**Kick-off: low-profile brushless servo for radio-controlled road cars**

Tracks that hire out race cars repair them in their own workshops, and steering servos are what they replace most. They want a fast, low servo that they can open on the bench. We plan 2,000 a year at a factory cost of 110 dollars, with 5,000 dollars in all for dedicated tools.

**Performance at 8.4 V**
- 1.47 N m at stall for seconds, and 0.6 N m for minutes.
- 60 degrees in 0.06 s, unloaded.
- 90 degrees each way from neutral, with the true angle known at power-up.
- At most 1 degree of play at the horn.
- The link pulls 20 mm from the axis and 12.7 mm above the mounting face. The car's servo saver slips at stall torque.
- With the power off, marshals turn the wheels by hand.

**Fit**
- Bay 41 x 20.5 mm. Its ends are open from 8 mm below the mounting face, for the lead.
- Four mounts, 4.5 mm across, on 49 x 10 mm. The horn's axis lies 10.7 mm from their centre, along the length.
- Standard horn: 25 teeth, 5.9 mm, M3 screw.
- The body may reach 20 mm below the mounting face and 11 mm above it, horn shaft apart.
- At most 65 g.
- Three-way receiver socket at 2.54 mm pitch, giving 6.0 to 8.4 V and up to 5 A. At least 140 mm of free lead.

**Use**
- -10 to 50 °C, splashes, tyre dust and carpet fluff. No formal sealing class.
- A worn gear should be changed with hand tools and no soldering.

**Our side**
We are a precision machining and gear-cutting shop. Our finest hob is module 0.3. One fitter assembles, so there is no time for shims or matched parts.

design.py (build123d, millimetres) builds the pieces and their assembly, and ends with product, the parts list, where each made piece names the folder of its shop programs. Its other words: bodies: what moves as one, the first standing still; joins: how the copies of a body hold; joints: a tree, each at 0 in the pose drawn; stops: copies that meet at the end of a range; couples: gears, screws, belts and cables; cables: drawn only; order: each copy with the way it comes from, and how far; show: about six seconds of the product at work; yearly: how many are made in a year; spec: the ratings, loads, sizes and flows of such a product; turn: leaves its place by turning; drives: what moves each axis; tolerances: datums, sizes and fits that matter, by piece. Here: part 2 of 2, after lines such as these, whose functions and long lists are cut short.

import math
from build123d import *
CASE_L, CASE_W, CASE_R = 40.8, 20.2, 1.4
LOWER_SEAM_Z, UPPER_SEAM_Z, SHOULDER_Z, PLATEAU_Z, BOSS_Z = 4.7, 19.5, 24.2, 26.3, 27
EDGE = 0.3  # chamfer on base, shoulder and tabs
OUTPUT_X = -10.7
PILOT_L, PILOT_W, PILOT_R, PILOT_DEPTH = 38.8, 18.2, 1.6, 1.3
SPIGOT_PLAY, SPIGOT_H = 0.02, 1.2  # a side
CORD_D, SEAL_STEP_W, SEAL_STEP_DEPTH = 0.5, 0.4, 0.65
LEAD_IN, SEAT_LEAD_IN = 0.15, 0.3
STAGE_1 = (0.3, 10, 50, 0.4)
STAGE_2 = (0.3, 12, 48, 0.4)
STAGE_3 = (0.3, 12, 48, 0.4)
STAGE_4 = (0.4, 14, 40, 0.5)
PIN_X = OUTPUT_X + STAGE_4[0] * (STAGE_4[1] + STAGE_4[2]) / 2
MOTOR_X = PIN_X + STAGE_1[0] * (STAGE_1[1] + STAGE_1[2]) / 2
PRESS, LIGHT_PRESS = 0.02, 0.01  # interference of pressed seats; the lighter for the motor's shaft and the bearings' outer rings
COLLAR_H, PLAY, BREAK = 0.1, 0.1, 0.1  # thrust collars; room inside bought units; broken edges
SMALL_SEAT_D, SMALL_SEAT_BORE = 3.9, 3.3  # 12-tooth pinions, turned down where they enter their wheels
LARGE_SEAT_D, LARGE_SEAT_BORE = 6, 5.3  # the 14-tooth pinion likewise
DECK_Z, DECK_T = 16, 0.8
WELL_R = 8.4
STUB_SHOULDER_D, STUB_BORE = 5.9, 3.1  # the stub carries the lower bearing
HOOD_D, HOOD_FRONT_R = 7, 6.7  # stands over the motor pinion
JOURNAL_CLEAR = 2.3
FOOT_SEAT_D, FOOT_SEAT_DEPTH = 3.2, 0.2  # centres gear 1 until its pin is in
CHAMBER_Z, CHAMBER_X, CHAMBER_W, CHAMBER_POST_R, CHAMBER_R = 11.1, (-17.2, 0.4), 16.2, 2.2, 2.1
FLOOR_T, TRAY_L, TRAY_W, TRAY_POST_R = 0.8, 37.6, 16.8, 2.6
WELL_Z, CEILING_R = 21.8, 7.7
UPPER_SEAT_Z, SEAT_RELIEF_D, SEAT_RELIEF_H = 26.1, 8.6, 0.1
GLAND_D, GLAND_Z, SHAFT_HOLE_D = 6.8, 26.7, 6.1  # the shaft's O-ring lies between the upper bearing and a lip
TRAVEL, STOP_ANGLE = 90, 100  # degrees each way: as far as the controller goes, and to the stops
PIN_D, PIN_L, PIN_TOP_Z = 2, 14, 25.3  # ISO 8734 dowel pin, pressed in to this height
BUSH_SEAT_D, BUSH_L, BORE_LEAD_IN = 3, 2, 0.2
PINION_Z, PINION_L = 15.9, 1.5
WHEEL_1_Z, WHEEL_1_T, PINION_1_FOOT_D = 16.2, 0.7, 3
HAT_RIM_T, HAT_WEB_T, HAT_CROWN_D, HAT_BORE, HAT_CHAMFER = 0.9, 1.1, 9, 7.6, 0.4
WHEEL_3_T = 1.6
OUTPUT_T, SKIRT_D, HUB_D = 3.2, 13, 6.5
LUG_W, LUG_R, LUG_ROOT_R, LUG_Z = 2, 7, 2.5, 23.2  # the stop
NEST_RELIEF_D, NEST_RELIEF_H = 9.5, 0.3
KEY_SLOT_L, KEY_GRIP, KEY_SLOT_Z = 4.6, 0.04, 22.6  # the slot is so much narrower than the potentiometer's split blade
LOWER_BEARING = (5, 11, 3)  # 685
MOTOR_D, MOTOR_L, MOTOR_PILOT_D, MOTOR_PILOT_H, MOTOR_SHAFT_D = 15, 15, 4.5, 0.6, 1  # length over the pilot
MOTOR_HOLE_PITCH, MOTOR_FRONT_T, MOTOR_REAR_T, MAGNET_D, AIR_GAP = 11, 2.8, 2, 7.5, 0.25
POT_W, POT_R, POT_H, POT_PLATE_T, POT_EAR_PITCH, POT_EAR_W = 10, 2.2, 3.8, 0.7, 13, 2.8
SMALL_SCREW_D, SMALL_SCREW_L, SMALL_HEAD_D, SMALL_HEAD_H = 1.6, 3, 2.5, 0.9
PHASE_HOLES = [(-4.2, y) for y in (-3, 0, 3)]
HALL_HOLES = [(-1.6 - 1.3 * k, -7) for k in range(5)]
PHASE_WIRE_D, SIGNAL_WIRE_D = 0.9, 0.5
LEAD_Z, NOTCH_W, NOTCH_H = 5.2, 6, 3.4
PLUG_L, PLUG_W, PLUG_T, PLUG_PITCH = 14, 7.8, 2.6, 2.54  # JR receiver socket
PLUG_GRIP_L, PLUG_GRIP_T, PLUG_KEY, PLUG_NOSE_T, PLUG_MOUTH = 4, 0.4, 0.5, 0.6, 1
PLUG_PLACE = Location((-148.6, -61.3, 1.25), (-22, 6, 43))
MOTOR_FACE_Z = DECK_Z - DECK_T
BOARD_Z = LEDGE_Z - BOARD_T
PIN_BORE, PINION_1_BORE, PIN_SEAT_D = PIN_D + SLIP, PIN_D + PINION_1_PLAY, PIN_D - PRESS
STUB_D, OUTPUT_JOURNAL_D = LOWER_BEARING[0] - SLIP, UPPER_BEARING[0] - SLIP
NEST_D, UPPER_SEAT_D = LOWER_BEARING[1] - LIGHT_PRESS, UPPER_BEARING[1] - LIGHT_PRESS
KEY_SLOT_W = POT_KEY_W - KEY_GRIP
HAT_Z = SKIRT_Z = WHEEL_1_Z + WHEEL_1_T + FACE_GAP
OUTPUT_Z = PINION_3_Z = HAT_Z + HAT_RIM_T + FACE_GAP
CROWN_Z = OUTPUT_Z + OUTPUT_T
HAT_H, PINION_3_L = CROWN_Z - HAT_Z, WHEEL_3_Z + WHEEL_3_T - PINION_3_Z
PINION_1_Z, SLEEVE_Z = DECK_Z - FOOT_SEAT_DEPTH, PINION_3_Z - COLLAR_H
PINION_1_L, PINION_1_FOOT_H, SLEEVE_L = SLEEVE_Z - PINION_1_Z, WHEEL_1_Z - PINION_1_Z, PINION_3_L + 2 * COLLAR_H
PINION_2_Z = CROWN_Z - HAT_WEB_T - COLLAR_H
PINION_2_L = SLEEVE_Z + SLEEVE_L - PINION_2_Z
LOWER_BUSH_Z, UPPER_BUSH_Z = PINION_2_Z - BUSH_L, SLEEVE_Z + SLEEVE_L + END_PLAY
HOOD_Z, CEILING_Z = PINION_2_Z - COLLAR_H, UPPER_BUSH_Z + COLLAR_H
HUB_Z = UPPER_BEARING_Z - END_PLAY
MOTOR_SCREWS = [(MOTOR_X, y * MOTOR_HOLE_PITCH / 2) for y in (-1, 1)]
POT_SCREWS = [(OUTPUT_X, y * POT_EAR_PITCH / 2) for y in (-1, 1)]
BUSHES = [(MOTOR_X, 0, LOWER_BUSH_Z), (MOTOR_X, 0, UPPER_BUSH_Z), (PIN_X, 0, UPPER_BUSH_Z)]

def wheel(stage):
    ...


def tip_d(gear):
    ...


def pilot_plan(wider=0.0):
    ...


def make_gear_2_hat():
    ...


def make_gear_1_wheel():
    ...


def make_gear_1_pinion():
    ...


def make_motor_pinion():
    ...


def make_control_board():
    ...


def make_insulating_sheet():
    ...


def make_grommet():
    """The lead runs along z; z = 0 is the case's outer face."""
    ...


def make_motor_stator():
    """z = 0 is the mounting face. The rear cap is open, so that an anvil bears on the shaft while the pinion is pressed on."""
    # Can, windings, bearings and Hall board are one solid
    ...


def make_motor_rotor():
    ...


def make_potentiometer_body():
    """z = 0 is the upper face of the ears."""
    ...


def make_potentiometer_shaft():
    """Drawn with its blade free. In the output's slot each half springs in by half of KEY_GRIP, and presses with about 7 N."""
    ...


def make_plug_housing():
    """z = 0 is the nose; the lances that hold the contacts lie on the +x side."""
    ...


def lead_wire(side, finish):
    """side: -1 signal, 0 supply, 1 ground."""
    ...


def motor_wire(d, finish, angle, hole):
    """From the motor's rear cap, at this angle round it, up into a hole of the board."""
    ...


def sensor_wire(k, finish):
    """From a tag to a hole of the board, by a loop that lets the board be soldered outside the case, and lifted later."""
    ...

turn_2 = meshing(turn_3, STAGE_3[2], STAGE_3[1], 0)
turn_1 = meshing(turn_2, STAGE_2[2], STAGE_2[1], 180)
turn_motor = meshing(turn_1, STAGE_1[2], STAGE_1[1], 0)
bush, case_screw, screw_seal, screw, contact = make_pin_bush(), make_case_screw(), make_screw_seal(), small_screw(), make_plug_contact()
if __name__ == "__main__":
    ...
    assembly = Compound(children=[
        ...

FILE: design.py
        Location((MOTOR_X, 0, HAT_Z), turn_2) * make_gear_2_hat(),  # Gear 2 hat-1
        Location((PIN_X, 0, PINION_1_Z), turn_1) * make_gear_1_pinion(),  # Gear 1 pinion-1
        Location((PIN_X, 0, WHEEL_1_Z), turn_1) * make_gear_1_wheel(),  # Gear 1 wheel-1
        Location((MOTOR_X, 0, PINION_Z), turn_motor) * make_motor_pinion(),  # Motor pinion-1
        Location((MOTOR_X, 0, MOTOR_FACE_Z)) * make_motor_stator(),  # Motor stator-1
        Location((MOTOR_X, 0, MOTOR_FACE_Z)) * make_motor_rotor(),  # Motor rotor-1
        *[Location((x, y, DECK_Z)) * screw for x, y in MOTOR_SCREWS],  # Motor screw
        Location((OUTPUT_X, 0, CHAMBER_Z)) * make_potentiometer_body(),  # Potentiometer body-1
        Location((OUTPUT_X, 0, CHAMBER_Z)) * make_potentiometer_shaft(),  # Potentiometer shaft-1
        *[Location((x, y, CHAMBER_Z - POT_PLATE_T), (180, 0, 0)) * screw for x, y in POT_SCREWS],  # Sensor screw
        Location((0, 0, BOARD_Z)) * make_control_board(),  # Control board-1
        Location((0, 0, FLOOR_T)) * make_insulating_sheet(),  # Insulating sheet-1
        Location((-CASE_L / 2, 0, LEAD_Z), (0, -90, 90)) * make_grommet(),  # Grommet-1
        PLUG_PLACE * make_plug_housing(),  # Plug housing-1
        *[PLUG_PLACE * Location((0, k * PLUG_PITCH, PLUG_NOSE_T)) * contact for k in (-1, 0, 1)],  # Plug contact
    ])


def bush_seat(x, y, z):
    return {"at": [x, y, z + BUSH_L / 2], "d": BUSH_SEAT_D, "size": "JS7", "position": 0.03}


def toothed_seat(z, d, size):
    return {"at": [0, 0, z], "d": d, "size": size, "position": 0.04}


def height(x, y, z, band=0.02):
    """A level face that is held close to its place."""
    return {"at": [round(v, 3) for v in (x, y, z)], "place": band}


def register(plan, z):
    """The four faces of a pilot or spigot, each held close to its place."""
    x, y, _ = plan.bounding_box().max
    return [{"at": [round(v, 3) for v in at], "place": 0.012} for at in ((x, 0, z), (-x, PILOT_W / 4, z), (0, y, z), (0, -y, z))]


def bay_ends(z):
    """The two end faces that go into the car's bay, which is only 0.2 longer than the case."""
    return [{"at": [x, CASE_W / 4, z], "place": 0.05} for x in (-CASE_L / 2, CASE_L / 2)]


ABOVE, BELOW = [0, 0, 1], [0, 0, -1]
SEAM_FACE = [0, CASE_W / 2 - EDGE, UPPER_SEAM_Z]
THRUST_R = (PIN_BORE + BUSH_SEAT_D) / 4 + BREAK / 2  # the middle of the thrust faces
PIN_FIT = {"at": [0, 0, 1], "d": PIN_BORE, "size": "H6", "ra": 0.4}  # 0.002 to 0.014 of play on the centre pin
CASE_METAL = {"material": "aluminium 6061-T6", "finish": "black anodised"}
GEAR_STEEL = {"material": "case-hardening steel 16MnCr5", "finish": "steel"}
BRASS = {"material": "brass C360", "finish": "brass"}
NITRILE = {"material": "rubber NBR", "finish": "black rubber"}
# The controller chops the stall current to 4.2 A
MOTOR = "brushless motor 15 x 15 with Hall sensors, inner rotor, shaft 1, 8.4 V, 7.2 A at stall, 50000 rpm"
# Between the potentiometer's own stops its blade lies along the case at mid-track only, so the output can't go on half a turn wrong
POTENTIOMETER = "servo potentiometer 10 mm, 5k linear, 220 degrees, split brass shaft 3 with flats 2 +-0.01"
# At stall, with a horn of 20 mm pulling the worst way, the upper bearing carries 175 N and the lower 220 N
UPPER_BALL_BEARING = "ball bearing MR106, open, ABEC 5, 6 x 10 x 2.5, static 218 N"
LOWER_BALL_BEARING = "ball bearing 685, open, ABEC 5, 5 x 11 x 3, static 282 N"
SMALL_SCREW = {"bought": "spectacle screw M1.6 x 3, head 2.5, slotted, stainless", "material": "stainless steel 304", "finish": "stainless steel", "grams": 0.068,
               "threads": [{"male": True, "d": SMALL_SCREW_D, "pitch": 0.35, "from": [0, 0, 0], "to": [0, 0, -SMALL_SCREW_L]}]}

product = {
    "name": "Low-profile brushless RC servo",
    "yearly": 2000,
    "pieces": {
        "Middle case": {"folder": "middle_case", **CASE_METAL},
        "Top cover": {"folder": "top_cover", **CASE_METAL},
        "Bottom cover": {"folder": "bottom_cover", **CASE_METAL},
        "Output gear": {"folder": "output_gear", **GEAR_STEEL, "finish": "nickel steel"},
        "Gear 3 wheel": {"folder": "gear_3_wheel", **GEAR_STEEL},
        "Gear 3 pinion": {"folder": "gear_3_pinion", **GEAR_STEEL},
        "Gear 3 sleeve": {"folder": "gear_3_sleeve", "material": "phosphor bronze", "finish": "bronze"},
        "Gear 2 hat": {"folder": "gear_2_hat", **GEAR_STEEL},
        "Gear 2 pinion": {"folder": "gear_2_pinion", **GEAR_STEEL},
        "Gear 1 wheel": {"folder": "gear_1_wheel", "material": "aluminium 7075-T6", "finish": "aluminium"},
        "Gear 1 pinion": {"folder": "gear_1_pinion", **GEAR_STEEL},
        "Motor pinion": {"folder": "motor_pinion", **BRASS},
        "Pin bush": {"folder": "pin_bush", **BRASS},
        "Control board": {"folder": "control_board", "material": "FR4", "finish": "green"},
        "Insulating sheet": {"folder": "insulating_sheet", "material": "PET", "finish": "white plastic"},
        "Grommet": {"folder": "grommet", **NITRILE},
        "Motor stator": {"bought": MOTOR, "material": "steel", "finish": "nickel steel", "grams": 10.5,
                         "threads": [{"male": False, "d": SMALL_SCREW_D, "pitch": 0.35, "from": [0, y, 0], "to": [0, y, -MOTOR_FRONT_T]} for x, y in MOTOR_SCREWS]},
        "Motor rotor": {"bought": MOTOR, "material": "steel", "finish": "steel", "grams": 2.5},
        "Potentiometer body": {"bought": POTENTIOMETER, "material": "PBT-GF30", "finish": "black plastic", "grams": 0.9},
        "Potentiometer shaft": {"bought": POTENTIOMETER, "material": "brass C360", "finish": "brass", "grams": 0.55},
        "Upper bearing inner ring": {"bought": UPPER_BALL_BEARING, "material": "bearing steel 100Cr6", "finish": "steel", "grams": 0.2},
        "Upper bearing outer ring": {"bought": UPPER_BALL_BEARING, "material": "bearing steel 100Cr6", "finish": "steel", "grams": 0.4},
        "Lower bearing inner ring": {"bought": LOWER_BALL_BEARING, "material": "bearing steel 100Cr6", "finish": "steel", "grams": 0.35},
        "Lower bearing outer ring": {"bought": LOWER_BALL_BEARING, "material": "bearing steel 100Cr6", "finish": "steel", "grams": 0.8},
        "Centre pin": {"bought": "hardened dowel pin 2 m6 x 14, steel, ISO 8734", "material": "hardened steel, 60 HRC", "finish": "ground steel", "grams": 0.34},
        "Case screw": {"bought": "ISO4762 M2x20", "finish": "stainless steel"},  # A2-70, 0.2 N m
        "Motor screw": SMALL_SCREW,
        "Sensor screw": SMALL_SCREW,
        "Top seal": {"bought": "O-ring 35 x 0.5, NBR", **NITRILE, "grams": 0.03},
        "Bottom seal": {"bought": "O-ring cord 0.5 x 107, NBR", **NITRILE, "grams": 0.03},
        "Shaft seal": {"bought": "O-ring 6 x 0.5, NBR", **NITRILE, "grams": 0.01},
        "Screw seal": {"bought": "O-ring 2 x 0.5, NBR", **NITRILE, "grams": 0.002},
        "Plug housing": {"bought": "JR servo plug housing, 3 ways at 2.54", "material": "PA6", "finish": "black plastic", "grams": 0.2},
        "Plug contact": {"bought": "JR crimp socket, gold-plated, 22 AWG, 5 A peak", "material": "phosphor bronze", "finish": "gold", "grams": 0.08},
    },
    # The potentiometer's split blade springs in the output's slot, so it turns with no play; it goes in with under 10 N
    "bodies": {
        "case": ["Middle case-1"],
        "output": ["Output gear-1", "Upper bearing inner ring-1", "Lower bearing outer ring-1", "Potentiometer shaft-1"],
        "gear 3": ["Gear 3 pinion-1", "Gear 3 wheel-1", "Gear 3 sleeve-1"],
        "gear 2": ["Gear 2 pinion-1", "Gear 2 hat-1"],
        "gear 1": ["Gear 1 pinion-1", "Gear 1 wheel-1"],
        "rotor": ["Motor rotor-1", "Motor pinion-1"],
    },
    "joins": [
        ["Centre pin-1", "Middle case-1", "press"],
        ["Pin bush-1", "Middle case-1", "press"], ["Pin bush-2", "Top cover-1", "press"], ["Pin bush-3", "Top cover-1", "press"],
        # Each bearing is pressed by its outer ring, aside; its inner ring slips on by hand, so no press force goes through the balls
        ["Upper bearing outer ring-1", "Top cover-1", "press"], ["Lower bearing outer ring-1", "Output gear-1", "press"],
        # The three wheels take their torque by toothed seats; in each pair one side of the seat is left soft
        ["Gear 3 wheel-1", "Gear 3 pinion-1", "press"],
        ["Gear 3 sleeve-1", "Gear 3 pinion-1", "press"],
        ["Gear 2 hat-1", "Gear 2 pinion-1", "press"], ["Gear 1 wheel-1", "Gear 1 pinion-1", "press"], ["Motor pinion-1", "Motor rotor-1", "press"],
        ["Control board-1", "Middle case-1", "glue"],  # silicone on the ledge
        ["Bottom seal-1", "Middle case-1", "glue"],  # silicone in the step
        ["Insulating sheet-1", "Bottom cover-1", "glue"],  # self-adhesive film
        *[[f"Plug contact-{k}", "Plug housing-1", "snap"] for k in (1, 2, 3)],
    ],
    "joints": [
        {"name": "output", "type": "hinge", "on": "case", "moves": "output", "at": [OUTPUT_X, 0, HUB_Z], "axis": ABOVE, "range": [-TRAVEL, TRAVEL]},
        {"name": "gear 3", "type": "hinge", "on": "case", "moves": "gear 3", "at": [PIN_X, 0, PINION_3_Z + PINION_3_L / 2], "axis": ABOVE},
        {"name": "gear 2", "type": "hinge", "on": "case", "moves": "gear 2", "at": [MOTOR_X, 0, PINION_2_Z], "axis": ABOVE},
        {"name": "gear 1", "type": "hinge", "on": "case", "moves": "gear 1", "at": [PIN_X, 0, PINION_1_Z + PINION_1_L / 2], "axis": ABOVE},
        {"name": "rotor", "type": "hinge", "on": "case", "moves": "rotor", "at": [MOTOR_X, 0, MOTOR_FACE_Z], "axis": ABOVE},
    ],
    # The usual pulses, 1000 to 2000 microseconds, turn the output 45 degrees each way, and 500 to 2500 its whole travel.
    # The stops lie beyond that, so that no command drives into them, and short of the potentiometer's own, which they guard
    "stops": [{"joint": "output", "at": end, "between": ["Output gear-1", "Top cover-1"]} for end in (-STOP_ANGLE, STOP_ANGLE)],
    "couples": [
        {"follows": "gear 3", "drive": "output", "ratio": -STAGE_4[2] / STAGE_4[1], "between": ["Gear 3 pinion-1", "Output gear-1"]},
        {"follows": "gear 2", "drive": "gear 3", "ratio": -STAGE_3[2] / STAGE_3[1], "between": ["Gear 2 pinion-1", "Gear 3 wheel-1"]},
        {"follows": "gear 1", "drive": "gear 2", "ratio": -STAGE_2[2] / STAGE_2[1], "between": ["Gear 1 pinion-1", "Gear 2 hat-1"]},
        {"follows": "rotor", "drive": "gear 1", "ratio": -STAGE_1[2] / STAGE_1[1], "between": ["Motor pinion-1", "Gear 1 wheel-1"]},
    ],
    # 8.2 mN m at stall, chopped, and 50,000 rpm unloaded, through 228.6:1 at 78%: 15 kg cm, and 60 degrees in 0.046 s at full speed.
    # The 78% needs a friction of 0.10 or less on teeth and pins: synthetic gear grease with 3% MoS2, NLGI 1, -40 to 150 C.
    # Rated is the working torque, 40% of stall, held for minutes; without pause in still air the case cools only 0.45 N m
    "drives": [{"joint": "output", "by": ["Motor stator-1", "Motor rotor-1"], "rated": 0.6, "peak": 1.47, "speed": 1310, "brake": False}],
    # Rails
    #   VBAT: 6.0 to 8.4 V, 4.2 A at stall and 5 A at most, from the receiver by the red and brown wires (22 AWG) to J1
    #   +5V: 25 mA, from the regulator U2, for the controller U1, the Hall sensors and the potentiometer
    # Loads and inputs
    #   Motor: three half-bridges Q1 to Q6 (12 A), by three phase wires from J2
    #   Hall sensors: three inputs of U1 with pull-ups, by five wires from J3
    #   Potentiometer: an analogue input of U1, by three wires from the pads RV1
    #   Command pulse: a comparator input of U1, which works its timer, by the orange wire to J1
    #   There is no brake, fan or stop button: the drive stops when the supply is cut.
    #   The position loop, the chopping that holds the draw within 5 A (76% of the voltage at standstill),
    #   and the cut-back in a stall or at 85 C on U1's own sensor, are firmware, which is left out
    # The lead is one bonded ribbon, crimped in the plug and soldered in the board; it is drawn as three wires
    # The grommet is bonded to the ribbon and squeezed round it by the notch, so a pull ends on its flange and not on the solder
    "cables": [
        lead_wire(-1, "#e08a14 plastic"), lead_wire(0, "#b3161e plastic"), lead_wire(1, "#4a2020 plastic"),
        *[motor_wire(PHASE_WIRE_D, f"{colour} plastic", angle, hole) for colour, angle, hole in zip(("yellow", "red", "blue"), (190, 180, 170), PHASE_HOLES)],
        *[motor_wire(SIGNAL_WIRE_D, f"{colour} plastic", 222 - 5 * k, HALL_HOLES[k]) for k, colour in enumerate(("red", "black", "white", "green", "blue"))],
        *[sensor_wire(k, f"{colour} plastic") for k, colour in enumerate(("red", "yellow", "green"))],
    ],
    # The order leaves out what is no piece: thread lock on all screws, heat paste round the motor, grease on teeth and pins,
    # and the wires: the lead's and the potentiometer's are soldered before the board is seated, the motor's after, from below
    # Bushes and sleeve close a little as they are pressed in; their reamer is run through them again after it
    "order": [
        {"put": ["Middle case-1"]},
        {"put": ["Pin bush-1"], "from": ABOVE, "travel": 5},
        {"group": "gear 1", "steps": [{"put": ["Gear 1 pinion-1"]}, {"put": ["Gear 1 wheel-1"], "from": BELOW, "travel": 4}]},
        # Gear 1 goes in tilted, with its rim under the hood, and its foot drops into the seat round the pin's hole
        {"put": ["@gear 1"], "turn": {"at": [PIN_X + tip_d(wheel(STAGE_1)) / 2, 0, WHEEL_1_Z], "axis": [0, 1, 0], "angle": 18}, "path": [[-1.4, 0, 0.45], [0, 0, 12]]},
        {"put": ["Centre pin-1"], "from": ABOVE, "travel": 15},
        {"group": "motor", "steps": [{"put": ["Motor stator-1", "Motor rotor-1"]}, {"put": ["Motor pinion-1"], "from": ABOVE, "travel": 4}]},
        {"put": ["@motor"], "from": BELOW, "travel": 20},
        {"put": ["Motor screw-1", "Motor screw-2"], "from": ABOVE, "travel": 15},
        {"put": ["Potentiometer body-1", "Potentiometer shaft-1"], "from": BELOW, "travel": 25},
        {"put": ["Sensor screw-1", "Sensor screw-2"], "from": BELOW, "travel": 15},
        {"put": ["Control board-1"], "from": BELOW, "travel": 10},
        {"put": ["Grommet-1"], "from": BELOW, "travel": 10},
        {"put": ["Bottom seal-1"], "from": BELOW, "travel": 4},
        {"group": "gear 2", "steps": [{"put": ["Gear 2 pinion-1"]}, {"put": ["Gear 2 hat-1"], "from": BELOW, "travel": 6}]},
        {"put": ["@gear 2"], "from": ABOVE, "travel": 12},
        {"group": "output", "steps": [
            {"put": ["Output gear-1"]},
            {"put": ["Lower bearing inner ring-1", "Lower bearing outer ring-1"], "from": BELOW, "travel": 5}]},
        {"put": ["@output"], "from": ABOVE, "travel": 12},
        {"group": "gear 3", "steps": [
            {"put": ["Gear 3 pinion-1"]},
            {"put": ["Gear 3 wheel-1"], "from": ABOVE, "travel": 4},
            {"put": ["Gear 3 sleeve-1"], "from": ABOVE, "travel": 8}]},
        {"put": ["@gear 3"], "from": ABOVE, "travel": 15},
        {"group": "top", "steps": [
            {"put": ["Top cover-1"]},
            {"put": ["Pin bush-2", "Pin bush-3"], "from": BELOW, "travel": 10},
            {"put": ["Shaft seal-1"], "from": BELOW, "travel": 10},
            {"put": ["Upper bearing inner ring-1", "Upper bearing outer ring-1"], "from": BELOW, "travel": 10},
            {"put": ["Top seal-1"], "from": BELOW, "travel": 4}]},
        {"put": ["@top"], "from": ABOVE, "travel": 16},
        {"group": "bottom", "steps": [
            {"put": ["Bottom cover-1"]},
            {"put": [f"Screw seal-{k}" for k in (1, 2, 3, 4)], "from": BELOW, "travel": 5},
            {"put": ["Insulating sheet-1"], "from": ABOVE, "travel": 8}]},
        {"put": ["@bottom"], "from": BELOW, "travel": 10},
        {"put": [f"Case screw-{k}" for k in (1, 2, 3, 4)], "from": BELOW, "travel": 25},
        {"group": "plug", "steps": [{"put": ["Plug housing-1"]}, {"put": [f"Plug contact-{k}" for k in (1, 2, 3)], "from": list(Plane(PLUG_PLACE).z_dir), "travel": 15}]},
        {"put": ["@plug"], "from": ABOVE, "travel": 10},
    ],
    "show": [
        {"move": {"output": 45}, "seconds": 0.8}, {"move": {"output": -45}, "seconds": 1.2},
        {"move": {"output": TRAVEL}, "seconds": 1.4}, {"move": {"output": -TRAVEL}, "seconds": 1.7}, {"move": {"output": 0}, "seconds": 0.9},
    ],
    # Each shaft's end play is set by five heights at most, each within 0.02, so that at worst 0.02 of it is left and the screws close on the seam
    "tolerances": {
        "Middle case": {"general": "ISO 2768-mK", "datums": [SEAM_FACE, [PIN_X, 0, DECK_Z - 1], [OUTPUT_X + STUB_D / 2, 0, SKIRT_Z + 1]], "features": [
            {"at": [OUTPUT_X + STUB_D / 2, 0, SKIRT_Z + 1], "size": "js7", "position": 0.03},
            {"at": [PIN_X, 0, DECK_Z - 1], "d": PIN_SEAT_D, "size": "H7"},
            {"at": [MOTOR_X, 0, MOTOR_FACE_Z + MOTOR_PILOT_H / 2], "d": MOTOR_PILOT_D, "size": "H9", "position": 0.04},
            height(OUTPUT_X, (STUB_D + STUB_SHOULDER_D) / 4, SKIRT_Z), height(PIN_X, FOOT_SEAT_D / 2 - BORE_LEAD_IN, PINION_1_Z),
            height(MOTOR_X, (JOURNAL_CLEAR + BUSH_SEAT_D) / 4, LOWER_BUSH_Z), height(PIN_X, WELL_R / 2, DECK_Z, 0.03), height(MOTOR_X, HOOD_D / 2 - 1, HOOD_Z, 0.03),
            bush_seat(*BUSHES[0]), *register(pilot_plan(), UPPER_SEAM_Z - 1), *register(pilot_plan(), LOWER_SEAM_Z + 1), *bay_ends(CHAMBER_Z)]},

        "Top cover": {"general": "ISO 2768-mK", "datums": [SEAM_FACE, [OUTPUT_X, UPPER_SEAT_D / 2, UPPER_SEAT_Z - 1], [PIN_X, BUSH_SEAT_D / 2, UPPER_BUSH_Z + 1]], "features": [
            {"at": [OUTPUT_X, 0, UPPER_SEAT_Z - 1], "d": UPPER_SEAT_D, "size": "JS6", "position": 0.03, "ra": 0.8},
            {"at": [OUTPUT_X, 0, GLAND_Z - CORD_D / 2], "d": GLAND_D, "size": "JS9"},
            height(OUTPUT_X, (SEAT_RELIEF_D + UPPER_SEAT_D) / 4, UPPER_SEAT_Z), *[height(x, 1, z + BUSH_L) for x, y, z in BUSHES[1:]],
            height((PIN_X + MOTOR_X) / 2, 0, CEILING_Z, 0.03), height(OUTPUT_X + 2 * LUG_W, LUG_R, WELL_Z, 0.03),
            *[bush_seat(*place) for place in BUSHES[1:]], *register(pilot_plan(-SPIGOT_PLAY), UPPER_SEAM_Z - 1)]},
        "Bottom cover": {"general": "ISO 2768-mK", "features": register(pilot_plan(-SPIGOT_PLAY), LOWER_SEAM_Z + 1) + bay_ends(LOWER_SEAM_Z / 2)},
        "Output gear": {"datums": [[0, NEST_D / 2, CROWN_Z - SKIRT_Z], [0, NEST_D / 2, 1]], "features": [
            {"at": [OUTPUT_JOURNAL_D / 2, 0, UPPER_SEAT_Z - SKIRT_Z - 1], "size": "js5", "ra": 0.4}, {"at": [0, 0, 1], "d": NEST_D, "size": "JS5", "ra": 0.4},
            height(0, (OUTPUT_JOURNAL_D + HUB_D) / 4, HUB_Z - SKIRT_Z), height(0, (NEST_RELIEF_D + NEST_D) / 4, LOWER_BEARING[2]),
            height(0, SKIRT_D / 2 - SEAT_LEAD_IN, 0, 0.03),
            *[{"at": [0, side * KEY_SLOT_W / 2, KEY_SLOT_Z - SKIRT_Z - 1], "place": 0.01} for side in (-1, 1)]]},
        "Motor pinion": {"features": [{"at": [0, 0, PINION_L / 2], "d": MOTOR_SHAFT_D - LIGHT_PRESS, "size": "JS5"}]},
        **{piece: {"datums": [[THRUST_R, 0, 0]], "features": [{"at": [(BUSH_SEAT_D + PRESS) / 2, 0, 1], "size": "js6"}, PIN_FIT, height(THRUST_R, 0, length)]}
           for piece, length in (("Pin bush", BUSH_L), ("Gear 3 sleeve", SLEEVE_L))},
        # Each wheel is hobbed on its toothed hole, and each pinion's seat is ground with its bore or journals
        "Gear 1 wheel": {"features": [toothed_seat(WHEEL_1_T / 2, SMALL_SEAT_D - PRESS, "JS7")]},
        "Gear 1 pinion": {"datums": [[THRUST_R, 0, 0]], "features": [
            toothed_seat(PINION_1_FOOT_H + WHEEL_1_T / 2, SMALL_SEAT_D, "js6"), height(THRUST_R, 0, PINION_1_L)]},
        "Gear 2 hat": {"features": [toothed_seat(HAT_H - HAT_WEB_T / 2, SMALL_SEAT_D - PRESS, "JS9")]},
        "Gear 2 pinion": {"datums": [[THRUST_R, 0, 0]], "features": [
            toothed_seat(HAT_WEB_T / 2, SMALL_SEAT_D, "js6"), height(THRUST_R, 0, PINION_2_L), *[{"at": [PIN_D / 2, 0, z], "size": "h5", "ra": 0.4} for z in (-1, PINION_2_L + 1)]]},
        "Gear 3 wheel": {"features": [toothed_seat(WHEEL_3_T / 2, LARGE_SEAT_D - PRESS, "JS9")]},  # hardened after broaching; the pinion's soft seat takes up the scatter
        "Gear 3 pinion": {"features": [toothed_seat(PINION_3_L - WHEEL_3_T / 2, LARGE_SEAT_D, "js6"), {"at": [0, 0, 1], "d": BUSH_SEAT_D, "size": "JS6"}]},
    },
    "spec": {
        "grams": 56,
        "volts": 8.4, "watts": 35,  # at stall, which is borne for seconds only
        "use": "vehicle", "celsius": [-10, 50],
        "loads": [{"joint": "output", "newton_metres": 1.47}],
        "mates": [["Output gear-1", "M3"]],
    },
}
